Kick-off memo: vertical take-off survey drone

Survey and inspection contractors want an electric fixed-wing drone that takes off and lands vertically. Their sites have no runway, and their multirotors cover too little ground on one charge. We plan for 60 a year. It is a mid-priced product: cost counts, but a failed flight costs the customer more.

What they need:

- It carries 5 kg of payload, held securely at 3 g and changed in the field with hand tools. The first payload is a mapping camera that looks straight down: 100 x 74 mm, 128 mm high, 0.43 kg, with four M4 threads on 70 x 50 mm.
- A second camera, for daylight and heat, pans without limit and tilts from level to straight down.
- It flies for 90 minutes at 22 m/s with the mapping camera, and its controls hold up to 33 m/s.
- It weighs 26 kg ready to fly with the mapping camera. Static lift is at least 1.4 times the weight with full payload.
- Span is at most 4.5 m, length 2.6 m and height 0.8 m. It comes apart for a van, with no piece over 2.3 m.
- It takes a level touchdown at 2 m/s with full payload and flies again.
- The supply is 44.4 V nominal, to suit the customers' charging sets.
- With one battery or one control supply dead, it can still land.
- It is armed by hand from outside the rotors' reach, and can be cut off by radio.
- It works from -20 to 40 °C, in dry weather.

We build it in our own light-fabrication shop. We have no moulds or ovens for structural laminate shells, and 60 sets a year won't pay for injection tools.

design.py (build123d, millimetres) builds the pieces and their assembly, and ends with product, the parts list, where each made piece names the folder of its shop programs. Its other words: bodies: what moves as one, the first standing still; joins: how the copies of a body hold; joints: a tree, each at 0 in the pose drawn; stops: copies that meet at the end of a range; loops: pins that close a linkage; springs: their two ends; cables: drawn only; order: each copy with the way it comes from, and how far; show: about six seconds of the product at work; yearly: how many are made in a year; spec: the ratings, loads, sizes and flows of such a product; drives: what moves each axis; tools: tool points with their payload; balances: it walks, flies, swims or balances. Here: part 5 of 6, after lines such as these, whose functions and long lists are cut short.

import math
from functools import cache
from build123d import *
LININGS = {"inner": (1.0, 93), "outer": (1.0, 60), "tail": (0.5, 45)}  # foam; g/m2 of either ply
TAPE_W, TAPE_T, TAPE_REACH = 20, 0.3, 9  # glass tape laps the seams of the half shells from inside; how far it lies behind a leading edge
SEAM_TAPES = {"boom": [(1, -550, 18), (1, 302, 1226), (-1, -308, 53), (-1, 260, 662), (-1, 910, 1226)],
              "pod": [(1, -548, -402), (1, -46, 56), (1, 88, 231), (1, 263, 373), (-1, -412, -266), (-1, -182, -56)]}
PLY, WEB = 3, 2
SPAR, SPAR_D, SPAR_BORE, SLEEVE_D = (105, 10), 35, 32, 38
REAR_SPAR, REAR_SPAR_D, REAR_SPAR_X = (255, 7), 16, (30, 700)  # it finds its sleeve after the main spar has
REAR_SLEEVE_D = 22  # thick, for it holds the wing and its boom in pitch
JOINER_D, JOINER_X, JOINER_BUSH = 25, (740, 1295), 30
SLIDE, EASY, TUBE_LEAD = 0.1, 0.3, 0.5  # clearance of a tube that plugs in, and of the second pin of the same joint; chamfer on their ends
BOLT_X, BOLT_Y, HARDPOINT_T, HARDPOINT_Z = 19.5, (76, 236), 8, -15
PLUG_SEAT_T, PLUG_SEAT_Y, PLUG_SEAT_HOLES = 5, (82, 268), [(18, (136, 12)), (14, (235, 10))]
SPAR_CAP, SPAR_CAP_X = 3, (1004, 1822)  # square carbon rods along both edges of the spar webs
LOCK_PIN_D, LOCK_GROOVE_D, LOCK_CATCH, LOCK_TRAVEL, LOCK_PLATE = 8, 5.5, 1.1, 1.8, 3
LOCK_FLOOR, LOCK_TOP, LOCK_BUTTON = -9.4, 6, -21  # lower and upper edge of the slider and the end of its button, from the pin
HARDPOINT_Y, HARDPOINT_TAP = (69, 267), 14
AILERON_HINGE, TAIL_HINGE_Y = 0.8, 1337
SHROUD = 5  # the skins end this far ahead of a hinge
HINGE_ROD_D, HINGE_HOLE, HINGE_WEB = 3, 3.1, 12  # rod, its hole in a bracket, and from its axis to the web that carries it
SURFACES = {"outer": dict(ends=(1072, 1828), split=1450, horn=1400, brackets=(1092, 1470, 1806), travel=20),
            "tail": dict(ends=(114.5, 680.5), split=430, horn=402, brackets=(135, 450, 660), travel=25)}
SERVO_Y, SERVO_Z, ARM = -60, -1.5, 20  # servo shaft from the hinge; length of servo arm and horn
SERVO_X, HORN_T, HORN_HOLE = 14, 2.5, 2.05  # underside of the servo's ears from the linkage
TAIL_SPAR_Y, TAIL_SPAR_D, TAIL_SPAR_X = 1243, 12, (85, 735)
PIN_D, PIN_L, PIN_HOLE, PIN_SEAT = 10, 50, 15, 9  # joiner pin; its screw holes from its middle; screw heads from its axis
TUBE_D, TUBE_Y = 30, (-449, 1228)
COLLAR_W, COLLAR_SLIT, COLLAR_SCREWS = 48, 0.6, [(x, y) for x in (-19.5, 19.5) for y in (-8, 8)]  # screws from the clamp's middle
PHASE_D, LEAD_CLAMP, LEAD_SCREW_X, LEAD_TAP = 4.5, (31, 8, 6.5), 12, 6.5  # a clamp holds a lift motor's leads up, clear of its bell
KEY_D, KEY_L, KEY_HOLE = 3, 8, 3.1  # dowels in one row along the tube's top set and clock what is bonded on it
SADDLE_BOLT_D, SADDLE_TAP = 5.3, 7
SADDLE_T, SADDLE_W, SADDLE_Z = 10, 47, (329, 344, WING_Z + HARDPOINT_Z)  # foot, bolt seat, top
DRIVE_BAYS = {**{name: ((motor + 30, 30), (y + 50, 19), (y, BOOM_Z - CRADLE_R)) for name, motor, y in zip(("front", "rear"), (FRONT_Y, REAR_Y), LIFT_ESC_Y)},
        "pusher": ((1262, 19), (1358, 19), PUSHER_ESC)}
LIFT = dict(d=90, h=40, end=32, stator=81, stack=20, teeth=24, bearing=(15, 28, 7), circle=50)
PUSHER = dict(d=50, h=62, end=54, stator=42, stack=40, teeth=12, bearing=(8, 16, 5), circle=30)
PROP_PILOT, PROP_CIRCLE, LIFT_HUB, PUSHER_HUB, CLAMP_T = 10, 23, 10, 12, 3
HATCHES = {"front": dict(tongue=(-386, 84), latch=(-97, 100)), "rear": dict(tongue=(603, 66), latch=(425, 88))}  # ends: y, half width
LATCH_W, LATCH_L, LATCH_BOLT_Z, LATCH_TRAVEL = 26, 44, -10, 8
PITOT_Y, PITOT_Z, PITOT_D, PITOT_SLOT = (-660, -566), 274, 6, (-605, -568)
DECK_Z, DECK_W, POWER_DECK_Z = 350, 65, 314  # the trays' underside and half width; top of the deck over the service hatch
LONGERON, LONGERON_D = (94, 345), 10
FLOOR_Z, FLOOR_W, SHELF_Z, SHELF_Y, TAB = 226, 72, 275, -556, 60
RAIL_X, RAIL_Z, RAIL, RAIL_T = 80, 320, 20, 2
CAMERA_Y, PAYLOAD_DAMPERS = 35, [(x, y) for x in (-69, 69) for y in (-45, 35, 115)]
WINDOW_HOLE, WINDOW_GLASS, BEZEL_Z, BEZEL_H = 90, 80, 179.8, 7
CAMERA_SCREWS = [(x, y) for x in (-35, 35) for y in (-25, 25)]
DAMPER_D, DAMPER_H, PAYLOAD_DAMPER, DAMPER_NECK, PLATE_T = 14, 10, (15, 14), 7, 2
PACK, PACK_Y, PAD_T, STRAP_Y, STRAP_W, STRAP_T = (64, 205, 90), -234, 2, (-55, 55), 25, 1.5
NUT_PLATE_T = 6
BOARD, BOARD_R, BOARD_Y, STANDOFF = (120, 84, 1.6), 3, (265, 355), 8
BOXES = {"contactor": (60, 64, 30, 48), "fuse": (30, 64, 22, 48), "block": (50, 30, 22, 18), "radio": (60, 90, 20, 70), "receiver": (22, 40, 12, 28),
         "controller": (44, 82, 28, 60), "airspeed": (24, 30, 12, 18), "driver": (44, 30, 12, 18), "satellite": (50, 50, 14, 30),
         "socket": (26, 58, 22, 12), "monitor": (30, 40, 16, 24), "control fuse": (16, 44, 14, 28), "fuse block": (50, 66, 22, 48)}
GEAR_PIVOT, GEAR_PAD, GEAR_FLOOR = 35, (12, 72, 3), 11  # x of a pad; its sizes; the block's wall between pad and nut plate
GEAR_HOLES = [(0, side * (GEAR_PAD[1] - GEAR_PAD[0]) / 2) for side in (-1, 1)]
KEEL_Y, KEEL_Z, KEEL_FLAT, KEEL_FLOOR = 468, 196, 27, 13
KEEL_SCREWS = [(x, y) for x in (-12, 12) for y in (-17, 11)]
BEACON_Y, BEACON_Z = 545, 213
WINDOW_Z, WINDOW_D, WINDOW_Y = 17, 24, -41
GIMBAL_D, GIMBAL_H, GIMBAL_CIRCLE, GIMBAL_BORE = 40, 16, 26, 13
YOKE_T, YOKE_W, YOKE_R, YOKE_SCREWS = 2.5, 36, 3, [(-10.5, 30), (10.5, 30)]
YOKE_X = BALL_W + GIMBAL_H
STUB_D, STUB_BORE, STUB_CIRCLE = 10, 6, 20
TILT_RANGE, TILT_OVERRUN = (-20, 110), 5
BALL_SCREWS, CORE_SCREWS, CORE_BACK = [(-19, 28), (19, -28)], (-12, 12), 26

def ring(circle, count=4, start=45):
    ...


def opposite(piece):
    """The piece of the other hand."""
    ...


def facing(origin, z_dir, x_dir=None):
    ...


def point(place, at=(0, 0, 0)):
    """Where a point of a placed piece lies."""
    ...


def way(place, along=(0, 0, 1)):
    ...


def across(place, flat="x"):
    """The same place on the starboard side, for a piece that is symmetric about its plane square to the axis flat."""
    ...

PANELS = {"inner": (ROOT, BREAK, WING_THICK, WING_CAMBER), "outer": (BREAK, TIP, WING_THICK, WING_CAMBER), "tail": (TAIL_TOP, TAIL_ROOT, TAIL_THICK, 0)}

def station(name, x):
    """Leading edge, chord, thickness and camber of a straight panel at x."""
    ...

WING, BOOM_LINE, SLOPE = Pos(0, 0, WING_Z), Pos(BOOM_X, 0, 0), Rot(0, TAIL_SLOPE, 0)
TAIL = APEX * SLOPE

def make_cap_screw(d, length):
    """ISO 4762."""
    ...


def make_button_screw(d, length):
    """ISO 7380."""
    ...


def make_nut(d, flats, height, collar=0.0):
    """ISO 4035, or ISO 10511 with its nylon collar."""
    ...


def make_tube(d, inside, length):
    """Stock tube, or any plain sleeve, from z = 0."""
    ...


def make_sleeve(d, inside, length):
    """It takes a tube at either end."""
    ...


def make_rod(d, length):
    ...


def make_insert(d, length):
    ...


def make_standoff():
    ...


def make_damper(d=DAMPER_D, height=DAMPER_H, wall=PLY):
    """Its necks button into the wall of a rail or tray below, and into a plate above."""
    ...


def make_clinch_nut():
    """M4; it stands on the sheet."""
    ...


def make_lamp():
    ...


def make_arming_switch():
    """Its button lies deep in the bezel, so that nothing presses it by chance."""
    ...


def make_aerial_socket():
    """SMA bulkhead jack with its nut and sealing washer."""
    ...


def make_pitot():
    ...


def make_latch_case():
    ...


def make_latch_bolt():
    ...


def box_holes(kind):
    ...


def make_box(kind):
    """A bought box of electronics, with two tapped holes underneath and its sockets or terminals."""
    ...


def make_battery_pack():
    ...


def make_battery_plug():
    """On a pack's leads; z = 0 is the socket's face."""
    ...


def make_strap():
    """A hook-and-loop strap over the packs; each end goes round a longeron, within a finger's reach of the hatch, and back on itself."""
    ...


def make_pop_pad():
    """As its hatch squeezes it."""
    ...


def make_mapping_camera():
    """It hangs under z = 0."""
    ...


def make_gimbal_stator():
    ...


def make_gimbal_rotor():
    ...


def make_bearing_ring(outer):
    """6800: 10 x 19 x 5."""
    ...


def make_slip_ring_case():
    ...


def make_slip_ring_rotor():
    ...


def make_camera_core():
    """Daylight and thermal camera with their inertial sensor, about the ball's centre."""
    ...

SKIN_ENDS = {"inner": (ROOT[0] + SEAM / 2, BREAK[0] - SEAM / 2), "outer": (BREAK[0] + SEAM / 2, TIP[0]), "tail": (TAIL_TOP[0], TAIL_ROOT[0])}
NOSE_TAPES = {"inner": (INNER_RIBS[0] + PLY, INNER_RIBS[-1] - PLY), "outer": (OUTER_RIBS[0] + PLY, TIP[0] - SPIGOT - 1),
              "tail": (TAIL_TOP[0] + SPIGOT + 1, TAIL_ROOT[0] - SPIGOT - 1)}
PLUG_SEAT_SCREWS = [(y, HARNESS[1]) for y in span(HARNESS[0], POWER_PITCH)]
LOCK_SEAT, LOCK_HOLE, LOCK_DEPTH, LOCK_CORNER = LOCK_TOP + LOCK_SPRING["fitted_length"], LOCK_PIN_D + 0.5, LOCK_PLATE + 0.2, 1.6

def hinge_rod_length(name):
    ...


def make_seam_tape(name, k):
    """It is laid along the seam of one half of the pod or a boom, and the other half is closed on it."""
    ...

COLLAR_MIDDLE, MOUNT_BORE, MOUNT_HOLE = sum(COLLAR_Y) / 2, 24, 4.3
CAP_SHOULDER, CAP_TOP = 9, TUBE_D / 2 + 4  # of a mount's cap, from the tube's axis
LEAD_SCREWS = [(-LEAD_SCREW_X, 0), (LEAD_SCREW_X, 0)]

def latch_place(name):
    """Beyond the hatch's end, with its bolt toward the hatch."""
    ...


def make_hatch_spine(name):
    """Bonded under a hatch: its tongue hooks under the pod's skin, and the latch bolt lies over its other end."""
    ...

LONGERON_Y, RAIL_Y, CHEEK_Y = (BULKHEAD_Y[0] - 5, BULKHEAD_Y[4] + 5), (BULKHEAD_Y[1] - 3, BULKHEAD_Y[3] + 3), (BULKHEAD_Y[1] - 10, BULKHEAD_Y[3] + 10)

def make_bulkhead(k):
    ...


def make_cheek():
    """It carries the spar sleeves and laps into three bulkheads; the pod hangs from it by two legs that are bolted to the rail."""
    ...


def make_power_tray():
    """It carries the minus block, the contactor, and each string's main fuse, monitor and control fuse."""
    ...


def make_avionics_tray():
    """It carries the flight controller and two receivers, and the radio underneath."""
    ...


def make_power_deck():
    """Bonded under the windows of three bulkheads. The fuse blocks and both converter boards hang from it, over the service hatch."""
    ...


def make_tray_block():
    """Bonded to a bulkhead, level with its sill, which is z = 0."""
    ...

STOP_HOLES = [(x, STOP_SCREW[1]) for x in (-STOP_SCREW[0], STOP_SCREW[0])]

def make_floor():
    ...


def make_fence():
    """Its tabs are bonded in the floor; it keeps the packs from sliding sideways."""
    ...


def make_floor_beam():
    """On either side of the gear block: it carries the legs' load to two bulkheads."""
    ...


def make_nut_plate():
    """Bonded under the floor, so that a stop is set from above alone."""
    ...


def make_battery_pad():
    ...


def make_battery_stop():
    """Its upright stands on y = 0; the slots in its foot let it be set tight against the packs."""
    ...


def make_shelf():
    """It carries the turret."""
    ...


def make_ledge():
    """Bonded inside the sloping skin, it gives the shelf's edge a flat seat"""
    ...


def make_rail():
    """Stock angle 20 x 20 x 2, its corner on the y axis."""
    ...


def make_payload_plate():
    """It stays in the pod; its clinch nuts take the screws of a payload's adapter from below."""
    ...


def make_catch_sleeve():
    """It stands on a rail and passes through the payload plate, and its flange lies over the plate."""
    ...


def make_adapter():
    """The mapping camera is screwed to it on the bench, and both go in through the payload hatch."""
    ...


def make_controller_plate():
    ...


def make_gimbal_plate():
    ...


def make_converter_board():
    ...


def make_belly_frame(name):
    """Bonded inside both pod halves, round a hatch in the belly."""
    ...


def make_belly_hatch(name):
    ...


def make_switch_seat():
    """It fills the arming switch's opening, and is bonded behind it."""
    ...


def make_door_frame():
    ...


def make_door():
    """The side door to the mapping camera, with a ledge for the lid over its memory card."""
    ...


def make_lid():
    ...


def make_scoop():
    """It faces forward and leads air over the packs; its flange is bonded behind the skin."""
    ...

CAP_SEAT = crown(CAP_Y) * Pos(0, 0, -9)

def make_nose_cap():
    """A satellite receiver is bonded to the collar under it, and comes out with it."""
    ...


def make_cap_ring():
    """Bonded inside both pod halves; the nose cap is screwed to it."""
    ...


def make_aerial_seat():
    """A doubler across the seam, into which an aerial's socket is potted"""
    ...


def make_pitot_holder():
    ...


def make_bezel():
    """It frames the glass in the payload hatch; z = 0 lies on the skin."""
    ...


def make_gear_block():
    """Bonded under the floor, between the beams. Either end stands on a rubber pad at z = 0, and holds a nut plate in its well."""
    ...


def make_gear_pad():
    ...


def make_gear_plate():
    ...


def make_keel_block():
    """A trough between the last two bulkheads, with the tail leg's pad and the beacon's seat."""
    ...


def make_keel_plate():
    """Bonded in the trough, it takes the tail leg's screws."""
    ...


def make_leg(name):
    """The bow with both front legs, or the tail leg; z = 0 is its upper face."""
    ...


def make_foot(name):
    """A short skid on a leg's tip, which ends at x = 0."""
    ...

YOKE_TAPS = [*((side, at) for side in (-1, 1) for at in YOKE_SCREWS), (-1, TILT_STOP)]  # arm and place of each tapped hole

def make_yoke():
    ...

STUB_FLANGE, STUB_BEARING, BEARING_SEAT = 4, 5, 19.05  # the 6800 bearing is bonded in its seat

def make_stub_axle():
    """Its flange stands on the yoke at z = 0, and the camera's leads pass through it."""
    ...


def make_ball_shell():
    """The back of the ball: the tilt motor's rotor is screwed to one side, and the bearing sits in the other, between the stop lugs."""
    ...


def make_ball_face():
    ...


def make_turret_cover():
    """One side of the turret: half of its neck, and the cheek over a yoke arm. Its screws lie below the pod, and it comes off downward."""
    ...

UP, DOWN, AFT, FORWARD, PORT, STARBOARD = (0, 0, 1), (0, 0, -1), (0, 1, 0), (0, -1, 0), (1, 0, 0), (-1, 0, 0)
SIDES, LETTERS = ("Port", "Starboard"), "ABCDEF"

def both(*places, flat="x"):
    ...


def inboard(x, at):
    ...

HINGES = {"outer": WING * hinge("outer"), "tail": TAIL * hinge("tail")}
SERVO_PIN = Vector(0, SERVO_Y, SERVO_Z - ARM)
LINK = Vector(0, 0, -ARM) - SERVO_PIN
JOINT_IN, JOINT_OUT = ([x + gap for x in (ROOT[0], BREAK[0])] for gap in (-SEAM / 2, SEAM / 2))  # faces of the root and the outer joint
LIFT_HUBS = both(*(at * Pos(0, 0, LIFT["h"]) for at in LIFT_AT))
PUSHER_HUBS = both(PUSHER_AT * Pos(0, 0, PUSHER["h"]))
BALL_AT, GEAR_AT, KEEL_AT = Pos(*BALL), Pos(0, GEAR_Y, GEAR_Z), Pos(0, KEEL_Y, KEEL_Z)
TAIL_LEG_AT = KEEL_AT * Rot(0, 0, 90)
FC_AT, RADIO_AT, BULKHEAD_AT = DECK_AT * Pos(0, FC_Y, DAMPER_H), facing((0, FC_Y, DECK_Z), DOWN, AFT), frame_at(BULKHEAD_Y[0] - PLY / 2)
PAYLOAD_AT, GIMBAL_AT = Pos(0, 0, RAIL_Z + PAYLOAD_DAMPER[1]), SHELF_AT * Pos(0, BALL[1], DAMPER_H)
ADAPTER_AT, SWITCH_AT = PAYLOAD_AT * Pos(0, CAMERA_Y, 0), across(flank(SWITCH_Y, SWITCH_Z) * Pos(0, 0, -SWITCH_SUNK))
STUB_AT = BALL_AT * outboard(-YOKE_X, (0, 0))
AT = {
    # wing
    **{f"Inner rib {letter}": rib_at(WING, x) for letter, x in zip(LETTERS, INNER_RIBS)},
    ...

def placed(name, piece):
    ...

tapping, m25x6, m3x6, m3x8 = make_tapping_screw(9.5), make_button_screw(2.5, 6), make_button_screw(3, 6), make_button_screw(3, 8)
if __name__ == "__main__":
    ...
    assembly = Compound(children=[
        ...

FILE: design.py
        Location() * make_hatch_spine("rear"),  # Rear spine-1
        Location() * make_seam_tape("pod", 0),  # Pod tape A-1
        Location() * make_seam_tape("pod", 1),  # Pod tape B-1
        Location() * make_seam_tape("pod", 2),  # Pod tape C-1
        Location() * make_seam_tape("pod", 3),  # Pod tape D-1
        Location() * make_seam_tape("pod", 4),  # Pod tape E-1
        Location() * make_seam_tape("pod", 5),  # Pod tape F-1
        *placed("Latch case", make_latch_case()),  # Latch case
        *placed("Latch bolt", make_latch_bolt()),  # Latch bolt
        *placed("Hatch pad", make_pop_pad()),  # Hatch pad
        Location() * make_belly_frame("payload"),  # Payload frame-1
        Location() * make_belly_hatch("payload"),  # Payload hatch-1
        Location() * make_belly_frame("service"),  # Service frame-1
        Location() * make_belly_hatch("service"),  # Service hatch-1
        *placed("Hatch insert", make_insert(3, 6)),  # Hatch insert
        *placed("Hatch screw", m3x8),  # Hatch screw
        *placed("Bulkhead A", make_bulkhead(0)),  # Bulkhead A
        *placed("Bulkhead B", make_bulkhead(1)),  # Bulkhead B
        *placed("Bulkhead C", make_bulkhead(2)),  # Bulkhead C
        *placed("Bulkhead D", make_bulkhead(3)),  # Bulkhead D
        *placed("Bulkhead E", make_bulkhead(4)),  # Bulkhead E
        *placed("Bulkhead F", make_bulkhead(5)),  # Bulkhead F
        *placed("Longeron", make_tube(LONGERON_D, LONGERON_D - 2, LONGERON_Y[1] - LONGERON_Y[0])),  # Longeron
        *placed("Cheek", make_cheek()),  # Cheek
        *placed("Cheek bolt", make_button_screw(4, 12)),  # Cheek bolt
        *placed("Cheek nut", make_nut(4, 7, 3.2, 1.8)),  # Cheek nut
        WING * inboard(JOINT_IN[0], SPAR) * make_sleeve(SLEEVE_D, SPAR_D, 2 * JOINT_IN[0]),  # Main sleeve-1
        WING * inboard(JOINT_IN[0], REAR_SPAR) * make_sleeve(REAR_SLEEVE_D, REAR_SPAR_D, 2 * JOINT_IN[0]),  # Rear sleeve-1
        Pos(0, 0, DECK_Z) * make_power_tray(),  # Power tray-1
        Pos(0, 0, DECK_Z) * make_avionics_tray(),  # Avionics tray-1
        Pos(0, 0, POWER_DECK_Z) * make_power_deck(),  # Power deck-1
        *placed("Tray block", make_tray_block()),  # Tray block
        *placed("Tray screw", tapping),  # Tray screw
        *placed("Floor beam", make_floor_beam()),  # Floor beam
        Pos(0, 0, FLOOR_Z) * make_floor(),  # Floor-1
        *placed("Fence", make_fence()),  # Fence
        Pos(0, 0, SHELF_Z) * make_shelf(),  # Shelf-1
        Pos(0, PACK_Y, FLOOR_Z + PLY) * make_battery_pad(),  # Battery pad-1
        *placed("Battery stop", make_battery_stop()),  # Battery stop
        *placed("Stop screw", make_button_screw(4, 12)),  # Stop screw
        *placed("Stop washer", make_tube(9, 4.3, 0.8)),  # Stop washer
        *placed("Nut plate", make_nut_plate()),  # Nut plate
        *placed("Battery pack", make_battery_pack()),  # Battery pack
        *placed("Battery strap", make_strap()),  # Battery strap
        *placed("Battery socket", make_box("socket")),  # Battery socket
        *placed("Battery plug", make_battery_plug()),  # Battery plug
        Pos(RAIL_X, 0, RAIL_Z - RAIL_T) * make_rail(),  # Port rail-1
        across(Pos(RAIL_X, 0, RAIL_Z - RAIL_T)) * opposite(make_rail()),  # Starboard rail-1
        *placed("Payload damper", make_damper(*PAYLOAD_DAMPER, RAIL_T)),  # Payload damper
        *placed("Controller damper", make_damper()),  # Controller damper
        *placed("Turret damper", make_damper()),  # Turret damper
        PAYLOAD_AT * make_payload_plate(),  # Payload plate-1
        *placed("Payload nut", make_clinch_nut()),  # Payload nut
        *placed("Catch sleeve", make_catch_sleeve()),  # Catch sleeve
        *placed("Catch screw", make_cap_screw(4, 30)),  # Catch screw
        *placed("Catch nut", make_nut(4, 7, 3.2, 1.8)),  # Catch nut
        ADAPTER_AT * make_adapter(),  # Adapter plate-1
        *placed("Adapter screw", make_button_screw(4, 8)),  # Adapter screw
        ADAPTER_AT * Pos(0, 0, -PLATE_T) * make_mapping_camera(),  # Mapping camera-1
        *placed("Camera screw", make_button_screw(4, 8)),  # Camera screw
        *placed("Contactor", make_box("contactor")),  # Contactor
        *placed("Main fuse", make_box("fuse")),  # Main fuse
        *placed("Battery monitor", make_box("monitor")),  # Battery monitor
        *placed("Control fuse", make_box("control fuse")),  # Control fuse
        *placed("Fuse block", make_box("fuse block")),  # Fuse block
        *placed("Distribution block", make_box("block")),  # Distribution block
        RADIO_AT * make_box("radio"),  # Data radio-1
        *placed("Control receiver", make_box("receiver")),  # Control receiver
        *placed("Satellite receiver", make_box("satellite")),  # Satellite receiver
        *placed("Airspeed sensor", make_box("airspeed")),  # Airspeed sensor
        *placed("Gimbal driver", make_box("driver")),  # Gimbal driver
        CAP_SEAT * Pos(0, 0, -BOXES["satellite"][2]) * make_box("satellite"),  # Nose receiver-1
        *placed("Power screw", m3x8),  # Power screw
        *placed("Avionics screw", m3x8),  # Avionics screw
        *placed("Deck screw", m3x8),  # Deck screw
        *placed("Driver screw", m3x8),  # Driver screw
        *placed("Battery socket screw", m3x8),  # Battery socket screw
        FC_AT * make_controller_plate(),  # Controller plate-1
        FC_AT * Pos(0, 0, PLATE_T) * make_box("controller"),  # Flight controller-1
        *placed("Flight controller screw", m3x6),  # Flight controller screw
        *placed("Converter board", make_converter_board()),  # Converter board
        *placed("Standoff", make_standoff()),  # Standoff
        *placed("Standoff screw", m3x6),  # Standoff screw
        *placed("Board screw", m3x6),  # Board screw
        Location() * make_door_frame(),  # Door frame-1
        Location() * make_door(),  # Door-1
        Location() * make_lid(),  # Lid-1
        Location() * make_nose_cap(),  # Nose cap-1
        Location() * make_cap_ring(),  # Cap ring-1
        *placed("Cap screw", tapping),  # Cap screw
        Location() * make_pitot_holder(),  # Pitot holder-1
        Location() * make_ledge(),  # Port ledge-1
        Location() * opposite(make_ledge()),  # Starboard ledge-1
        Location() * make_scoop(),  # Port scoop-1
        Location() * opposite(make_scoop()),  # Starboard scoop-1
        *placed("Door screw", tapping),  # Door screw
        *placed("Lid screw", tapping),  # Lid screw
        *placed("Aerial socket", make_aerial_socket()),  # Aerial socket
        *placed("Aerial seat", make_aerial_seat()),  # Aerial seat
        facing((0, PITOT_Y[1], PITOT_Z), FORWARD) * make_pitot(),  # Pitot tube-1
        Pos(0, CAMERA_Y, BEZEL_Z) * make_bezel(),  # Bezel-1
        Pos(0, CAMERA_Y, BEZEL_Z) * make_rod(WINDOW_GLASS, 2),  # Belly window-1
        facing((0, BEACON_Y, BEACON_Z), DOWN) * make_lamp(),  # Beacon-1
        Location() * make_switch_seat(),  # Switch seat-1
        SWITCH_AT * make_arming_switch(),  # Arming switch-1
        GEAR_AT * Pos(0, 0, GEAR_PAD[2]) * make_gear_block(),  # Gear block-1
        GEAR_AT * make_leg("bow"),  # Bow-1
        KEEL_AT * make_keel_block(),  # Keel block-1
        KEEL_AT * Pos(0, 0, KEEL_FLOOR) * make_keel_plate(),  # Keel plate-1
        TAIL_LEG_AT * make_leg("tail"),  # Tail leg-1
        *placed("Gear pad", make_gear_pad()),  # Gear pad
        *placed("Gear plate", make_gear_plate()),  # Gear plate
        *placed("Leg screw", make_button_screw(5, 30)),  # Leg screw
        *placed("Keel screw", make_button_screw(5, 25)),  # Keel screw
        *placed("Foot", make_foot("bow")),  # Foot
        *placed("Tail foot", make_foot("tail")),  # Tail foot
        GIMBAL_AT * make_gimbal_plate(),  # Gimbal plate-1
        *placed("Gimbal stator", make_gimbal_stator()),  # Gimbal stator
        *placed("Gimbal rotor", make_gimbal_rotor()),  # Gimbal rotor
        *placed("Gimbal stator screw", m25x6),  # Gimbal stator screw
        *placed("Gimbal rotor screw", m25x6),  # Gimbal rotor screw
        *placed("Stub screw", m25x6),  # Stub screw
        *placed("Tilt stop screw", m25x6),  # Tilt stop screw
        *placed("Turret screw", make_button_screw(2.5, 5)),  # Turret screw
        GIMBAL_AT * Pos(0, 0, PLATE_T) * make_slip_ring_case(),  # Slip ring case-1
        GIMBAL_AT * Pos(0, 0, PLATE_T) * make_slip_ring_rotor(),  # Slip ring rotor-1
        BALL_AT * make_yoke(),  # Yoke-1
        BALL_AT * make_ball_shell(),  # Ball shell-1
        BALL_AT * make_ball_face(),  # Ball face-1
        BALL_AT * make_camera_core(),  # Camera core-1
        STUB_AT * make_stub_axle(),  # Stub axle-1
        STUB_AT * Pos(0, 0, GIMBAL_H) * make_bearing_ring(False),  # Bearing inner ring-1
        STUB_AT * Pos(0, 0, GIMBAL_H) * make_bearing_ring(True),  # Bearing outer ring-1
        *placed("Turret cover", make_turret_cover()),  # Turret cover
        *placed("Ball window", make_rod(WINDOW_D, 2)),  # Ball window
        *placed("Thermal window", make_rod(WINDOW_D, 2)),  # Thermal window
        *placed("Ball screw", tapping),  # Ball screw
        *placed("Core screw", make_cap_screw(3, 8)),  # Core screw
    ])


# ================================================================ the product
def copies(*names):
    """All copies of these pieces."""
    return [f"{name}-{k + 1}" for name in names for k in range(len(AT[name]) if name in AT else 1)]


def on(side, *names, part=(0, 1)):
    """The copies on the port (0) or starboard (1) side; part (k, n) takes the k-th of n equal lots of them."""
    found = []
    for name in names:
        lot = copies(name)[side::2] if name in AT else [f"{SIDES[side]} {name}-1"]
        found += lot[len(lot) * part[0] // part[1]:len(lot) * (part[0] + 1) // part[1]]
    return found


FIRST, SECOND = (0, 2), (1, 2)


def listed(v):
    return [round(c, 3) for c in v]


def sided(side, v):
    """A point or direction of the port side, on that side."""
    x, y, z = v
    return listed((-x if side else x, y, z))


# ---------------------------------------------------------------- pieces
WHITE, ANODISED, BLACK = "white paint", "anodised aluminium", "black paint"


def made(material, finish, *names, **more):
    return {name: {"folder": name.lower().replace(" ", "_"), "material": material, "finish": finish, **more} for name in names}


def hands(*names):
    return [f"{side} {name}" for name in names for side in SIDES]


def standard(size, *names):
    return {name: {"bought": size} for name in names}


def unit(sold_as, material, finish, grams, **more):
    return {"bought": sold_as, "material": material, "finish": finish, "grams": grams, **more}


def tapped(d, holes, start, end):
    pitch = {2: 0.4, 2.5: 0.45, 3: 0.5, 4: 0.7, 5: 0.8}[d]
    return [{"male": False, "d": d, "pitch": pitch, "from": listed((*at, start)), "to": listed((*at, end))} for at in holes]


def tapped_along(d, *ends):
    return [{**tapped(d, [(0, 0)], 0, 1)[0], "from": listed(start), "to": listed(end)} for start, end in ends]


def carbon(d, inside, length, finished=""):
    kind = f"tube {d:g} x {inside:g}" if inside else f"rod {d:g}"
    return unit(f"carbon fibre {kind}, {length:.0f} long{finished}", "carbon fibre", "black plastic", round(1.55e-3 * math.pi / 4 * (d * d - inside * inside) * length))


def square_rod(size, ends):
    length = ends[1] - ends[0]
    return unit(f"carbon fibre square rod {size} x {size}, {length} long", "carbon fibre", "black plastic", round(1.55e-3 * size * size * length, 1))


def tape(start, end):
    return unit(f"glass fibre tape {TAPE_W} wide, {end - start:.0f} long, laid wet in epoxy", "fabric", "white fabric", round(1.7e-3 * TAPE_W * TAPE_T * (end - start), 1), flexible=True)


def lining(panel):
    """Cloth and foam come off the roll. The cloth takes 0.8 of its weight in resin, and the foam, of 52 kg/m3, 50 g/m2."""
    (foam, cloth), (start, end) = LININGS[panel], SKIN_ENDS[panel]
    nose, chord, *_ = station(panel, (start + end) / 2)
    width = {"inner": chord, "outer": AILERON_HINGE * chord, "tail": TAIL_HINGE_Y - SHROUD - nose}[panel]
    grams = 1.03e-6 * width * (end - start) * (2 * 1.8 * cloth + 52 * foam + 50)
    return unit(f"foam {foam:g} thick between two plies of carbon cloth {cloth} g/m2 at 45 degrees, laid wet in epoxy", "carbon fibre", "white plastic", round(grams))


def motor_parts(name, motor, sold_as, grams, bell_threads):
    base, stator, bearing, bell = grams
    return {f"{name} base": unit(sold_as, "aluminium", BLACK, base, threads=tapped(4, ring(motor["circle"]), 0, 6)),
            f"{name} stator": unit(sold_as, "steel", "copper", stator), f"{name} bearing": unit(sold_as, "steel", "steel", bearing),
            f"{name} bell": unit(sold_as, "steel", BLACK, bell, threads=bell_threads)}


def box(kind, sold_as, finish, grams):
    return unit(sold_as, "ABS", finish, grams, threads=tapped(3, box_holes(kind), 0, 7))


SERVO, LATCH = "digital wing servo 7.4 V, 15 mm, steel gears, 1.5 N m, magnetic sensor", "flush slide latch with detent"
GIMBAL_MOTOR, SLIP_RING = "gimbal motor 12 V, 40 mm, hollow shaft, with bearings and magnetic encoder", "flanged capsule slip ring 12.4 mm, 12 ways of 2 A and one for video"
DRIVE_COVERS = [f"{name.capitalize()} bay cover" for name in DRIVE_BAYS]
GROUND, MANDREL = ", ground outside to h8, one end chamfered", ", bore H9 off the mandrel, ends chamfered"

BOOM_TAPES, POD_TAPES = ([f"{name.capitalize()} tape {letter}" for letter, _ in zip(LETTERS, runs)] for name, runs in SEAM_TAPES.items())
PACK_CONNECTOR = "keyed anti-spark battery connector 150 A, 300 A for seconds, with four signal pins: twin socket with series link, and two plugs"
POWER_POLES = "6 poles of 80 A and 16 of 5 A, insert floating 1 mm"
PIECES = {
    **made("ASA", WHITE, *hands(*(f"{panel} {face} skin" for panel in PANELS for face in ("upper", "lower")), "boom outer half", "boom inner half", "pod half")),
    **made("PA12", WHITE, *hands("front shoulder", "rear shoulder", "tip", "apex", "tail root", "inner aileron", "outer aileron", "inner ruddervator",
                                 "outer ruddervator", "servo cover", "pylon", "vent", "scoop"),
           "Front hatch", "Rear hatch", "Payload hatch", "Service hatch", "Switch seat", "Belly cover", *DRIVE_COVERS, "Door", "Lid", "Nose cap", "Pitot holder", "Bezel", "Ball shell", "Ball face", "Turret cover"),
    **made("PA12", "white plastic", *hands("aileron frame", "ruddervator frame", "tail block", "ledge"), "Hinge bracket", "Cradle", "Door frame", "Gear block", "Keel block", "Aerial seat",
           "Joiner block", "Tray block", "Socket plate", "Lead clamp", "Payload frame", "Service frame", "Cap ring"),
    **made("PA12", "black plastic", "Foot", "Tail foot"),
    **made("PETG", "red plastic", "Port lens"),
    **made("PETG", "green plastic", "Starboard lens"),
    **made("plywood", "plywood", *(name for name in AT if " rib " in name or name.endswith((" web", " former")) or name.startswith("Bulkhead")),
           "Power tray", "Avionics tray", "Power deck", "Fence", "Floor", "Floor beam", "Shelf", "Front spine", "Rear spine"),
    **made("aluminium 6061-T6", ANODISED, "Lock housing", "Joiner bush", "Incidence pin", "Incidence bush", "Horn", "Firewall",
           "Cheek", "Payload plate", "Catch sleeve", "Adapter plate", "Controller plate", "Gimbal plate"),
    **made("aluminium 6061-T6", BLACK, "Clamp plate"),
    **made("aluminium 6061-T6", ANODISED, "Stub axle", threads=tapped(2.5, ring(STUB_CIRCLE), 0, STUB_FLANGE)),
    **made("aluminium 6061-T6", ANODISED, "Nut plate", threads=tapped(4, STOP_HOLES, NUT_PLATE_T, 0)),
    **made("aluminium 6061-T6", ANODISED, "Gear plate", threads=tapped(5, GEAR_HOLES, 0, NUT_PLATE_T)),
    **made("aluminium 6061-T6", ANODISED, "Keel plate", threads=tapped(5, KEEL_SCREWS, 0, NUT_PLATE_T)),
    **made("aluminium 6061-T6", ANODISED, "Motor mount", threads=tapped(3, [(x, COLLAR_MIDDLE + y) for x, y in LEAD_SCREWS], 0, LEAD_TAP)),
    **made("aluminium 6061-T6", ANODISED, "Mount cap", threads=tapped_along(4, *(((x, COLLAR_SLIT / 2, z), (x, CAP_SHOULDER + 3, z)) for x, z in COLLAR_SCREWS))),
    **made("aluminium 6061-T6", ANODISED, "Saddle", threads=tapped_along(3, ((0, SADDLE_Z[0], 0), (0, SADDLE_Z[0] + SADDLE_TAP, 0)))),
    **made("aluminium 7075-T6", ANODISED, "Hardpoint", threads=tapped_along(5, *(((y, HARDPOINT_Z, 0), (y, HARDPOINT_Z + HARDPOINT_TAP, 0)) for y in BOLT_Y))),
    **made("aluminium 7075-T6", ANODISED, "Joiner pin", threads=tapped_along(4, *(((-PIN_D / 2, 0, z), (PIN_D / 2, 0, z)) for z in (-PIN_HOLE, PIN_HOLE)))),
    **made("aluminium 7075-T6", ANODISED, "Plug seat", threads=tapped(3, PLUG_SEAT_SCREWS, PLUG_SEAT_T / 2, -PLUG_SEAT_T / 2)),
    **made("aluminium 7075-T6", ANODISED, "Tail pin"),
    **made("alloy steel 42CrMo4", BLACK, "Bow", "Tail leg"),
    **made("aluminium 6063-T6", ANODISED, *hands("rail")),
    **made("aluminium 5052-H32", ANODISED, "Battery stop"),
    **made("aluminium 5052-H32", ANODISED, "Yoke", threads=tapped_along(2.5, *(((x * YOKE_X, *at), (x * (YOKE_X + YOKE_T), *at)) for x, at in YOKE_TAPS))),
    **made("stainless steel 304", "stainless steel", "Lock slider", "Lock spring"),
    **made("stainless steel 303", "stainless steel", "Lock pin"),
    **made("rubber EPDM", "black rubber", "Battery pad", "Gear pad"),
    **made("FR4", "green plastic", "Converter board"),
    **standard("TAPPING 2.9x9.5", "Servo screw", "Servo cover screw", "Tray screw", "Door screw", "Lid screw", "Ball screw", "Socket screw", "Pylon screw", "Cap screw"),
    **standard("TAPPING 2.9x13", "Controller screw"),
    **standard("ISO7380 M2.5x5", "Turret screw"),
    **standard("ISO7380 M2.5x6", "Gimbal stator screw", "Gimbal rotor screw", "Stub screw", "Tilt stop screw"),
    **standard("ISO7380 M3x6", "Flight controller screw", "Standoff screw", "Board screw"),
    **standard("ISO7380 M3x8", "Power screw", "Avionics screw", "Deck screw", "Driver screw", "Hatch screw", "Plug screw", "Battery socket screw"),
    **standard("ISO7380 M3x10", "Belly screw"),
    **standard("ISO7380 M3x12", "Lead clamp screw"),
    **standard("ISO7380 M4x8", "Camera screw", "Adapter screw"),
    **standard("ISO7380 M4x12", "Apex screw", "Stop screw", "Cheek bolt"),
    **standard("ISO7380 M4x20", "Tail screw"),
    **standard("ISO7380 M5x30", "Leg screw"),
    **standard("ISO7380 M5x25", "Keel screw"),
    **standard("ISO4762 M2x6", "Clevis screw"),
    **standard("ISO4762 M3x8", "Firewall screw", "Core screw"),
    **standard("ISO4762 M4x8", "Pusher screw"),
    **standard("ISO4762 M4x10", "Lift motor screw"),
    **standard("ISO4762 M4x20", "Propeller screw"),
    **standard("ISO4762 M4x30", "Mount screw", "Catch screw"),
    **standard("ISO4762 M5x60", "Boom bolt"),
    **standard("ISO4035 M3", "Clevis nut"),
    **standard("CLINCH M4", "Payload nut"),
    **standard("ISO10511 M4", "Cheek nut", "Catch nut"),
    **standard("ISO7040 M8", "Pusher nut"),
    **standard("ISO7089 M4", "Stop washer"),
    **standard("ISO7089 M8", "Pusher washer"),
    **standard("INSERT M3x6", "Firewall insert", "Hatch insert"),
    **standard("INSERT M4x8", "Tail insert"),
    **standard("ROD M3x40", "Pushrod"),
    **standard("ISO2338 3x8", "Tube dowel"),
    **standard("ISO2338 6x40", "Tail dowel"),
    **standard("BEARING 6800", "Bearing inner ring", "Bearing outer ring"),
    "Standoff": unit("brass spacer M3 x 8, tapped through", "brass", "brass", 1.3, threads=tapped(3, [(0, 0)], 0, STANDOFF)),
    "Main spar": carbon(SPAR_D - SLIDE, SPAR_BORE, JOINT_IN[1] - PLY, GROUND),
    "Rear spar": carbon(REAR_SPAR_D - EASY, REAR_SPAR_D - 2.5, REAR_SPAR_X[1] - REAR_SPAR_X[0], GROUND),
    "Main sleeve": carbon(SLEEVE_D, SPAR_D, 2 * JOINT_IN[0], MANDREL),
    "Rear sleeve": carbon(REAR_SLEEVE_D, REAR_SPAR_D, 2 * JOINT_IN[0], MANDREL),
    "Joiner": carbon(JOINER_D - SLIDE, JOINER_D - 3, JOINER_X[1] - JOINER_X[0], GROUND),
    "Boom tube": carbon(TUBE_D, TUBE_D - 3, TUBE_Y[1] - TUBE_Y[0], f", with a row of holes {KEY_HOLE}"),
    "Tail spar": carbon(TAIL_SPAR_D, PIN_D, TAIL_SPAR_X[1] - TAIL_SPAR_X[0]),
    "Longeron": carbon(LONGERON_D, LONGERON_D - 2, LONGERON_Y[1] - LONGERON_Y[0]),
    "Spar cap": square_rod(SPAR_CAP, SPAR_CAP_X),
    **{name: lining(panel) for panel in PANELS for name in hands(f"{panel} upper lining", f"{panel} lower lining")},
    **{name: tape(*NOSE_TAPES[panel]) for panel in ("inner", "outer") for name in hands(f"{panel} tape")},
    "Tail tape": tape(*NOSE_TAPES["tail"]),
    **{name: tape(*run[1:]) for names, runs in zip((BOOM_TAPES, POD_TAPES), SEAM_TAPES.values()) for name, run in zip(names, runs)},
    "Aileron rod": carbon(HINGE_ROD_D, 0, hinge_rod_length("outer")),
    "Ruddervator rod": carbon(HINGE_ROD_D, 0, hinge_rod_length("tail")),
    **motor_parts("Lift motor", LIFT, "brushless outrunner motor 90 mm, 145 rpm/V, 44 V 3.3 kW", (40, 244, 16, 158), tapped(4, ring(PROP_CIRCLE), LIFT["h"], LIFT["h"] - 9)),
    **motor_parts("Pusher", PUSHER, "brushless outrunner motor 50 mm, 160 rpm/V, 44 V 1.5 kW", (32, 212, 4, 142),
                  [{"male": True, "d": 8, "pitch": 1.25, "from": [0, 0, PUSHER["h"] + 26], "to": [0, 0, PUSHER["h"] + 10]}]),
    "Clockwise propeller": unit("carbon propeller 28 x 9.2 inch, clockwise", "carbon fibre", "black plastic", 85),
    "Anticlockwise propeller": unit("carbon propeller 28 x 9.2 inch, anticlockwise", "carbon fibre", "black plastic", 85),
    "Port pusher propeller": unit("carbon propeller 18 x 10 inch, left hand", "carbon fibre", "black plastic", 52),
    "Starboard pusher propeller": unit("carbon propeller 18 x 10 inch, right hand", "carbon fibre", "black plastic", 52),
    "Speed controller": unit("brushless speed controller 12S 80 A, with heat sink, brake and settable current limit", "aluminium", BLACK, 75),
    "Servo case": unit(SERVO, "aluminium", "red paint", 36),
    "Servo output": unit(SERVO, "steel", "steel", 4),
    "Clevis": unit("steel clevis M3 with M2 pin thread", "steel", "zinc steel", 3, threads=tapped_along(3, ((0, 16, 0), (0, 8, 0))) + tapped(2, [(0, 0)], -HORN_T / 2 - 0.1, -3)),
    "Power plug": unit(f"blind-mate plug, {POWER_POLES}", "PA6", "black plastic", 36),
    "Power socket": unit(f"blind-mate socket, {POWER_POLES}", "PA6", "black plastic", 36),
    "Pylon plug": unit(f"blind-mate plug, {POWER_POLES}, right-angle contacts with entries at both ends", "PA6", "black plastic", 42),
    "Pylon socket": unit(f"blind-mate socket, {POWER_POLES}, right-angle contacts with entries at one side", "PA6", "black plastic", 44),
    "Signal plug": unit("blind-mate plug, 6 poles of 5 A, keyed", "PA6", "black plastic", 4),
    "Signal socket": unit("blind-mate socket, 6 poles of 5 A, keyed, insert floating 0.5 mm", "PA6", "black plastic", 4),
    "Port lamp": unit("LED position lamp 12 V 1 W, red", "PC", "red plastic", 3),
    "Starboard lamp": unit("LED position lamp 12 V 1 W, green", "PC", "green plastic", 3),
    "Beacon": unit("LED flashing beacon 12 V 1 W, white", "PC", "clear", 3),
    "Latch case": unit(LATCH, "PA6", "black plastic", 12),
    "Latch bolt": unit(LATCH, "PA6", "black plastic", 4),
    "Battery pack": unit("lithium battery 6S 22.2 V 30 Ah, semi-solid, 200 A for a minute, with protection, thermistor and data port", "lithium cells", "dark blue plastic", 2550),
    "Battery strap": unit("hook-and-loop strap 25 mm", "fabric", "black fabric", 18, flexible=True),
    "Battery socket": box("socket", PACK_CONNECTOR, "yellow plastic", 42),
    "Battery plug": unit(PACK_CONNECTOR, "PA6", "yellow plastic", 15),
    "Payload damper": unit("hollow rubber damping ball 15 x 14, 5 N/mm", "rubber", "black rubber", 1.8),
    "Turret damper": unit("hollow silicone damping ball 14 x 10, 3 N/mm", "silicone", "grey rubber", 1.2),
    "Controller damper": unit("hollow silicone damping ball 14 x 10, 1 N/mm", "silicone", "blue rubber", 1.2),
    "Hatch pad": unit("foam pad 12 x 6, 15 high when free", "foam", "black foam", 0.2),
    "Mapping camera": unit("mapping camera 61 MP with 35 mm lens, 12 V 8 W", "aluminium", "black paint", 430, threads=tapped(4, CAMERA_SCREWS, 0, -8)),
    "Contactor": box("contactor", "solid-state contactor 60 V 350 A with precharge and current sensor, input 5 V 20 mA", "black plastic", 110),
    "Main fuse": box("fuse", "bolt-down fuse 200 A 70 V in its holder", "black plastic", 45),
    "Battery monitor": box("monitor", "battery monitor 60 V 200 A: volts, current and two packs' data ports onto CAN, 5 V", "black plastic", 26),
    "Control fuse": box("control fuse", "fuse 5 A 70 V, slow, breaking 2,500 A, in its holder", "black plastic", 12),
    "Fuse block": box("fuse block", "fuse block 70 V with bolt-down fuses of 80, 80 and 40 A and a return bar", "black plastic", 90),
    "Distribution block": box("block", "distribution block 350 A, three terminals", "dark grey plastic", 45),
    "Data radio": box("radio", "video and data radio 12 V 10 W", "dark grey paint", 110),
    "Control receiver": box("receiver", "radio control receiver 5 V", "black plastic", 12),
    "Arming switch": unit("latching push switch 16 mm, sealed, 60 V 2 A", "stainless steel", "steel", 14),
    "Grommet": unit("rubber cable sleeve 10 x 4", "rubber", "black rubber", 0.2),
    **dict.fromkeys(("Satellite receiver", "Nose receiver"), box("satellite", "satellite receiver with antenna and compass 5 V", "black plastic", 35)),
    "Airspeed sensor": box("airspeed", "differential pressure sensor 5 V", "black plastic", 10),
    "Gimbal driver": box("driver", "two-axis gimbal driver 12 V 3 A", "black plastic", 20),
    "Flight controller": box("controller", "flight controller 5 V 4 W, three inertial units and barometers", "orange plastic", 80),
    "Aerial socket": unit("SMA bulkhead jack", "brass", "gold", 4),
    "Pitot tube": unit("pitot-static tube 6 mm", "aluminium", "aluminium", 8),
    "Belly window": unit("optical window 80 x 2", "glass", "clear", 25),
    "Ball window": unit("optical window 24 x 2, coated", "glass", "black plastic", 3),
    "Thermal window": unit("germanium window 24 x 2, coated for 8 to 14 um", "germanium", "black plastic", 4.8),
    "Gimbal stator": unit(GIMBAL_MOTOR, "steel", BLACK, 30, threads=tapped(2.5, ring(GIMBAL_CIRCLE), 0, 4.5)),
    "Gimbal rotor": unit(GIMBAL_MOTOR, "steel", BLACK, 25, threads=tapped(2.5, ring(GIMBAL_CIRCLE), GIMBAL_H, GIMBAL_H - 4.5)),
    "Slip ring case": unit(SLIP_RING, "PA6", "black plastic", 5),
    "Slip ring rotor": unit(SLIP_RING, "PA6", "black plastic", 2),
    "Camera core": unit("daylight and thermal camera module 12 V 5 W with inertial sensor", "aluminium", "black paint", 110,
                        threads=tapped_along(3, *(((0, CORE_BACK, z), (0, CORE_BACK - 7, z)) for z in CORE_SCREWS))),
}

# ---------------------------------------------------------------- bodies, joints and drives
# Hatches, trays, battery plugs and the wing's and tail's transport joints come off by hand or with their screws; they stand in the order and not as joints
BODIES, JOINTS, LOOPS, DRIVES, STOPS, SPRINGS = {"airframe": []}, [], [], [], [], []


def joint(name, moving, place, axis=UP, base="airframe", kind="hinge", **more):
    """A body of these copies, and the joint of the same name that carries it."""
    BODIES[name] = moving
    JOINTS.append({"name": name, "type": kind, "on": base, "moves": name, "at": listed(point(place)), "axis": listed(way(place, axis)), **more})


def drive(name, fixed, moving, rated, peak, speed):
    DRIVES.append({"joint": name, "by": [*fixed, *moving], "rated": rated, "peak": peak, "speed": speed})


SURFACE_NAMES = {"outer": "aileron", "tail": "ruddervator"}
for side, hand in enumerate(("port", "starboard")):
    for k, end in enumerate(("front", "rear")):
        name, part = f"{hand} {end} rotor", (k, 2)
        propeller = f"{('Anticlockwise', 'Clockwise')[(side + k) % 2]} propeller-{side + 1}"
        joint(name, [propeller, *on(side, "Lift motor bell", "Clamp plate", "Propeller screw", part=part)], LIFT_HUBS[2 * k + side], DOWN)
        drive(name, on(side, "Lift motor stator", part=part), on(side, "Lift motor bell", part=part), 3.6, 5.1, 31200)  # 55 and 77 A; 141 N at 5,200 rpm
    joint(f"{hand} pusher", on(side, "Pusher bell", "pusher propeller", "Pusher washer", "Pusher nut"), PUSHER_HUBS[side])
    drive(f"{hand} pusher", on(side, "Pusher stator"), on(side, "Pusher bell"), 1.4, 1.9, 42000)  # 24 and 32 A; the propeller takes 1.85 N m at 7,000 rpm, standing
    for k, (panel, word) in enumerate(SURFACE_NAMES.items()):
        name, part, line, travel = f"{hand} {word}", (k, 2), both(HINGES[panel])[side], SURFACES[panel]["travel"]
        joint(f"{name} servo", on(side, "Servo output", part=part), line * Pos(0, SERVO_Y, SERVO_Z), PORT, range=[-travel, travel])
        joint(f"{name} link", on(side, "Pushrod", "Clevis", "Clevis nut", "Clevis screw", part=part), line * Pos(SERVO_PIN), PORT, f"{name} servo")
        joint(name, [*on(side, f"inner {word}", f"outer {word}", f"{word.capitalize()} rod"), *on(side, "Horn", part=part)], line, PORT)
        LOOPS.append({"between": [f"{name} link", name], "at": listed(point(line, (0, 0, -ARM))), "axis": listed(way(line, PORT))})
        drive(f"{name} servo", on(side, "Servo case", part=part), on(side, "Servo output", part=part), 0.6, 1.5, 400)
    for k, where in enumerate(("root", "outer")):
        name, place = f"{hand} {where} lock", AT["Lock slider"][2 * k + side]
        slider, housing, spring = on(side, "Lock slider", "Lock housing", "Lock spring", part=(k, 2))
        joint(name, [slider], place, AFT, kind="slide", range=[0, LOCK_TRAVEL])
        STOPS += [{"joint": name, "at": end, "between": [slider, housing]} for end in (0, LOCK_TRAVEL)]
        seats = [listed(point(place, (0, y, LOCK_PLATE / 2 + 0.1))) for y in (LOCK_SEAT, LOCK_TOP)]
        SPRINGS.append({"copy": spring, "from": ["airframe", seats[0]], "to": [name, seats[1]]})
for k, hatch in enumerate(HATCHES):
    pair = [f"Latch bolt-{k + 1}", f"Latch case-{k + 1}"]
    joint(f"{hatch} latch", pair[:1], latch_place(hatch), FORWARD, kind="slide", range=[0, LATCH_TRAVEL], holds_by=pair)
    STOPS += [{"joint": f"{hatch} latch", "at": end, "between": pair} for end in (0, LATCH_TRAVEL)]
PAN_SCREWS, TILT_SCREWS = ({part: copies(f"Gimbal {part} screw")[k:k + 4] for part in ("stator", "rotor")} for k in (0, 4))
joint("camera pan", ["Gimbal rotor-1", "Gimbal stator-2", *PAN_SCREWS["rotor"], *TILT_SCREWS["stator"],
                     *copies("Yoke", "Slip ring rotor", "Stub axle", "Stub screw", "Tilt stop screw", "Bearing inner ring", "Turret cover", "Turret screw")], BALL_AT)
joint("camera tilt", ["Gimbal rotor-2", *TILT_SCREWS["rotor"], *copies("Ball shell", "Ball face", "Ball window", "Thermal window", "Ball screw", "Camera core", "Core screw", "Bearing outer ring")],
      BALL_AT, PORT, "camera pan", range=list(TILT_RANGE))
for k, name in enumerate(("camera pan", "camera tilt")):
    drive(name, [f"Gimbal stator-{k + 1}"], [f"Gimbal rotor-{k + 1}"], 0.06, 0.1, 120)

# ---------------------------------------------------------------- joins
JOINS = []


def join(these, those, how="glue"):
    JOINS.extend([a, b, how] for a in these for b in those)


POD_HALVES = copies(*hands("pod half"))
INNER_NAMES, OUTER_NAMES, TAIL_NAMES, BULKHEAD_NAMES = ([name for name in AT if name.startswith(kind)] for kind in ("Inner rib", "Outer rib", "Tail rib", "Bulkhead"))
FORMER_NAMES = [name for name in AT if name.endswith("former")]
for side in (0, 1):
    skins = {panel: on(side, f"{panel} upper lining", f"{panel} lower lining") for panel in PANELS}
    for layer in (f"{panel} {face}" for panel in PANELS for face in ("upper", "lower")):
        join(on(side, f"{layer} skin"), on(side, f"{layer} lining"))
    boom_halves = on(side, "boom outer half", "boom inner half")
    for upper, lower in (*skins.values(), boom_halves, on(side, "front shoulder", "rear shoulder")):
        join([upper], [lower])
    for name, halves in zip(("inner tape", "outer tape", "Tail tape"), skins.values()):
        join(on(side, name), halves)
    # pod and shoulder
    join(on(side, "front shoulder", "rear shoulder"), on(side, "pod half"))
    join(on(side, "front shoulder"), ["Main sleeve-1", *on(side, "Lock housing", part=FIRST)])
    join(on(side, "rear shoulder"), ["Rear sleeve-1"])
    join(on(side, "scoop", "ledge"), on(side, "pod half"))
    join(on(side, "ledge"), ["Shelf-1"])
    join(on(side, "rail") + on(side, "Cheek"), copies(*BULKHEAD_NAMES[1:4]))
    # inner wing
    join(on(side, *INNER_NAMES, "Plug seat"), skins["inner"])
    join(on(side, *INNER_NAMES[:5], "Plug seat", "Hardpoint", "Joiner bush"), on(side, "Main spar"))
    join(on(side, *INNER_NAMES[:4], "Plug seat", "Hardpoint"), on(side, "Rear spar"))
    join(on(side, "Inner rib C"), on(side, "Hardpoint", part=FIRST))
    join(on(side, "Socket plate"), on(side, "Hardpoint", "Main spar"))
    join(on(side, "Inner rib A"), on(side, "Plug seat") + on(side, "Lock pin", part=FIRST))
    join(on(side, "Inner rib F"), [*on(side, "Incidence bush"), *on(side, "Signal socket", part=FIRST), *on(side, "Joiner bush", "Lock housing", part=SECOND)])
    # outer wing
    join(on(side, *OUTER_NAMES, "Front spar web", "Rear spar web", "Aileron web", "tip"), skins["outer"])
    join(on(side, *OUTER_NAMES[:3], "Joiner block"), on(side, "Joiner"))
    join(on(side, *OUTER_NAMES, "Joiner block"), on(side, "Front spar web", "Rear spar web"))
    join(on(side, "Front spar web"), on(side, "Spar cap", part=FIRST))
    join(on(side, "Rear spar web"), on(side, "Spar cap", part=SECOND))
    join(on(side, "Outer rib A"), [*on(side, "Incidence pin"), *on(side, "Signal plug", part=FIRST), *on(side, "Lock pin", part=SECOND)])
    join(on(side, "tip"), on(side, "lamp", "lens"))
    # tail
    join(on(side, *TAIL_NAMES, "Tail web", "apex", "tail root"), skins["tail"])
    join(on(side, *TAIL_NAMES, "apex", "tail root", "Tail pin"), on(side, "Tail spar"))
    join(on(side, "tail root"), [*on(side, "Tail dowel"), *on(side, "Signal plug", part=SECOND)])
    for k, (panel, word) in enumerate(SURFACE_NAMES.items()):
        join(on(side, f"inner {word}", f"outer {word}"), on(side, f"{word.capitalize()} rod"))
        join(on(side, f"inner {word}"), on(side, f"outer {word}") + on(side, "Horn", part=(k, 2)))
        join(on(side, "Hinge bracket", part=(k, 2)), on(side, ("Aileron web", "Tail web")[k]))
        join(on(side, f"{word} frame"), skins[panel] + on(side, *(("Aileron web", "Rear spar web"), ("Tail web", "Tail spar"))[k]))
        for clevis, screw in zip(on(side, "Clevis", part=(k, 2)), on(side, "Clevis screw", part=(k, 2))):  # thread lock, so that the fork stays free
            join([clevis], [screw])
    # boom
    join(on(side, *FORMER_NAMES, "Saddle", "Mount cap", "Cradle", "tail block", "Tube dowel"), on(side, "Boom tube"))
    join(on(side, "Motor mount"), on(side, "Boom tube"), "clamp")
    join(on(side, *FORMER_NAMES, *BOOM_TAPES, "tail block", "pylon"), boom_halves)
    join(on(side, "pylon"), on(side, "Saddle"))
    join(on(side, "tail block"), on(side, "Signal socket", part=SECOND))
    join(on(side, "tail block"), on(side, "Firewall insert", "Tail insert"), "press")
    join(on(side, "Firewall"), on(side, "Grommet"))
    for vent, half in zip(on(side, *hands("vent")), boom_halves[::-1] if side else boom_halves):
        join([vent], [half])
join(POD_HALVES[:1], POD_HALVES[1:] + ["Door frame-1"])
join(copies(*BULKHEAD_NAMES, *POD_TAPES, "Cap ring", "Payload frame", "Service frame", "Pitot holder", "Latch case", "Aerial seat"), POD_HALVES)
for seat, socket in zip(copies("Aerial seat"), copies("Aerial socket")):
    join([seat], [socket])
join(copies(*BULKHEAD_NAMES[:5]), copies("Longeron"))
join(copies("Battery strap"), copies("Longeron"), "tie")
join(copies("Main sleeve", "Rear sleeve"), copies("Cheek"))
join(copies("Main sleeve", "Rear sleeve"), POD_HALVES)
join(["Tray block-1", "Hatch pad-1"], ["Bulkhead B-1"])
join(["Tray block-2", "Tray block-3", "Hatch pad-2"], ["Bulkhead E-1"])
join(["Tray block-4"], ["Bulkhead F-1"])
join(["Power deck-1"], copies(*BULKHEAD_NAMES[2:5]))
join(copies("Floor", "Floor beam"), copies(*BULKHEAD_NAMES[:2], "Gear block"))
join(["Floor-1"], copies("Floor beam", "Fence", "Nut plate", "Battery pad"))
join(["Keel block-1"], copies(*BULKHEAD_NAMES[4:], "Beacon", "Keel plate"))
join(["Switch seat-1"], copies("Starboard pod half", "Arming switch"))
join(["Gear block-1"], copies("Gear plate", "Gear pad"))
join(["Payload plate-1"], copies("Payload nut"), "press")
join(["Payload frame-1"], copies("Hatch insert")[:4], "press")
join(["Service frame-1"], copies("Hatch insert")[4:], "press")
join(["Bow-1"], copies("Foot"))
join(["Ball face-1"], copies("Ball window", "Thermal window"))
for a, b in (("Shelf", "Bulkhead A"), ("Front hatch", "Front spine"), ("Rear hatch", "Rear spine"), ("Nose cap", "Nose receiver"), ("Pitot holder", "Pitot tube"),
             ("Payload hatch", "Bezel"), ("Bezel", "Belly window"), ("Stub axle", "Bearing inner ring"), ("Ball shell", "Bearing outer ring")):
    join(copies(a), copies(b))
join(["Tail leg-1"], ["Tail foot-1"])


# ---------------------------------------------------------------- order of assembly
def put(names, side=None, travel=0, **more):
    """A step: these copies come from that side."""
    return {"put": names, **({"from": listed(side), "travel": travel} if side else {}), **more}


def group(name, *steps):
    return {"group": name, "steps": list(steps)}


def screwed(names, travel):
    """Steps for screws, inserts or dampers, each along its own axis."""
    lots = {}
    for name in names:
        piece, number = name.rsplit("-", 1)
        lots.setdefault(tuple(listed(way(AT[piece][int(number) - 1]))), []).append(name)
    return [put(lot, axis, travel) for axis, lot in lots.items()]


def lock_steps(side, k):
    slider, housing, spring = on(side, "Lock slider", "Lock housing", "Lock spring", part=(k, 2))
    out = sided(side, PORT)
    return group(f"{SIDES[side]} lock {k + 1}", put([housing]), put([slider], out, 10), put([spring], out, 10))


def control_steps(side, k):
    """The groups of an aileron (k 0) or ruddervator (1) and of its servo, and the steps that fit them to the closed panel."""
    panel, word = list(SURFACE_NAMES.items())[k]
    name, part = f"{SIDES[side]} {word}", (k, 2)
    out, back, aft, down = (sided(side, way(HINGES[panel], v)) for v in (PORT, STARBOARD, AFT, DOWN))
    clevises, nuts, pins = (on(side, piece, part=part) for piece in ("Clevis", "Clevis nut", "Clevis screw"))
    ends = [sided(side, way(HINGES[panel], LINK.normalized() * end)) for end in (-1, 1)]
    groups = [group(name, put(on(side, f"inner {word}")), put(on(side, f"outer {word}"), out, 20), put(on(side, "Hinge bracket", part=part), [-c for c in aft], 20),
                    put(on(side, f"{word.capitalize()} rod"), back, 780), put(on(side, "Horn", part=part), down, 20)),
              group(f"{name} pushrod", put(on(side, "Pushrod", part=part)), *(put([piece], end, 30) for lot in (nuts, clevises) for piece, end in zip(lot, ends))),
              group(f"{name} servo", put(on(side, "Servo case", "Servo output", part=part)), put([f"@{name} pushrod"], down, 30), put(pins[:1], back, 15),
                    put([f"{SIDES[side]} servo cover-{k + 1}"], down, 40), *screwed(on(side, "Servo screw", part=part), 30))]
    steps = [put([f"@{name}"], aft, 80), put([f"@{name} servo"], down, 50), *screwed(on(side, "Servo cover screw", part=part), 20), put(pins[1:], back, 15)]
    return groups, steps


def skin_steps(side, panel, tape_name):
    """The groups of a panel's upper and lower skin."""
    up, down = (sided(side, way(TAIL if panel == "tail" else WING, v)) for v in (UP, DOWN))
    upper, lower = ([put(on(side, f"{panel} {face} skin")), put(on(side, f"{panel} {face} lining"), inside, 40)] for face, inside in (("upper", down), ("lower", up)))
    return [group(f"{SIDES[side]} {panel} upper skin", *upper), group(f"{SIDES[side]} {panel} lower skin", *lower, put(on(side, tape_name), AFT, 20))]


def inner_wing_steps(side):
    hand, out, back = SIDES[side], sided(side, PORT), sided(side, STARBOARD)
    return [lock_steps(side, 1),
            group(f"{hand} root rib", put(on(side, "Inner rib A")), put(on(side, "Plug seat") + on(side, "Lock pin", part=FIRST), out, 30)),
            group(f"{hand} end rib", put(on(side, "Inner rib F")), put([*on(side, "Incidence bush"), *on(side, "Signal socket", part=FIRST)], back, 20),
                  put([f"@{hand} lock 2"], back, 20)),
            *skin_steps(side, "inner", "inner tape"),
            group(f"{hand} inner wing", put(on(side, "Main spar")), put(on(side, "Joiner bush"), out, 270),
                  put(on(side, *INNER_NAMES[1:3]), out, 580), put(on(side, "Hardpoint", *INNER_NAMES[3:5]), out, 400),
                  put([f"@{hand} root rib"], back, 300), put([f"@{hand} end rib"], out, 30),
                  put(on(side, "Rear spar"), back, 720), put(on(side, "Socket plate"), DOWN, 40),
                  put([f"@{hand} inner lower skin"], DOWN, 60), put([f"@{hand} inner upper skin"], UP, 50),
                  put(on(side, "Power plug"), back, 30), put(on(side, "Pylon socket"), DOWN, 40),
                  *screwed(on(side, "Plug screw") + on(side, "Socket screw", part=SECOND), 20))]


def outer_wing_steps(side):
    hand, out, back = SIDES[side], sided(side, PORT), sided(side, STARBOARD)
    groups, controls = control_steps(side, 0)
    return [*groups,
            group(f"{hand} outer root rib", put(on(side, "Outer rib A")),
                  put([*on(side, "Incidence pin"), *on(side, "Signal plug", part=FIRST), *on(side, "Lock pin", part=SECOND)], out, 40)),
            *skin_steps(side, "outer", "outer tape"),
            group(f"{hand} outer wing", put(on(side, "Joiner")), put(on(side, "Joiner block", "Outer rib B"), out, 310), put(on(side, "Outer rib C"), out, 30),
                  put([f"@{hand} outer root rib"], back, 280), put(on(side, "Front spar web", "Rear spar web"), UP, 50), put(on(side, *OUTER_NAMES[3:]), DOWN, 40),
                  put(on(side, "Spar cap")[::2], DOWN, 30), put(on(side, "Spar cap")[1::2], UP, 30), put(on(side, "Aileron web"), AFT, 100),
                  put(on(side, "tip"), out, 30), put([f"@{hand} outer upper skin"], UP, 50), put(on(side, "aileron frame"), DOWN, 50),
                  put([f"@{hand} outer lower skin"], DOWN, 50), put(on(side, "lamp"), FORWARD, 40), put(on(side, "lens"), FORWARD, 40), *controls)]


def tail_steps(side):
    hand, (groups, controls) = SIDES[side], control_steps(side, 1)
    out, back, up, down = (sided(side, way(TAIL, v)) for v in (PORT, STARBOARD, UP, DOWN))
    return [*groups,
            *skin_steps(side, "tail", "Tail tape"),
            group(f"{hand} tail", put(on(side, "Tail spar")), put(on(side, *TAIL_NAMES), out, 510), put(on(side, "Tail web"), AFT, 30),
                  put(on(side, "apex"), back, 50), put(on(side, "tail root"), out, 80),
                  put(on(side, "Tail dowel", "Tail pin") + on(side, "Signal plug", part=SECOND), out, 80),
                  put([f"@{hand} tail upper skin"], up, 30), put(on(side, "ruddervator frame"), down, 40), put([f"@{hand} tail lower skin"], down, 40), *controls)]
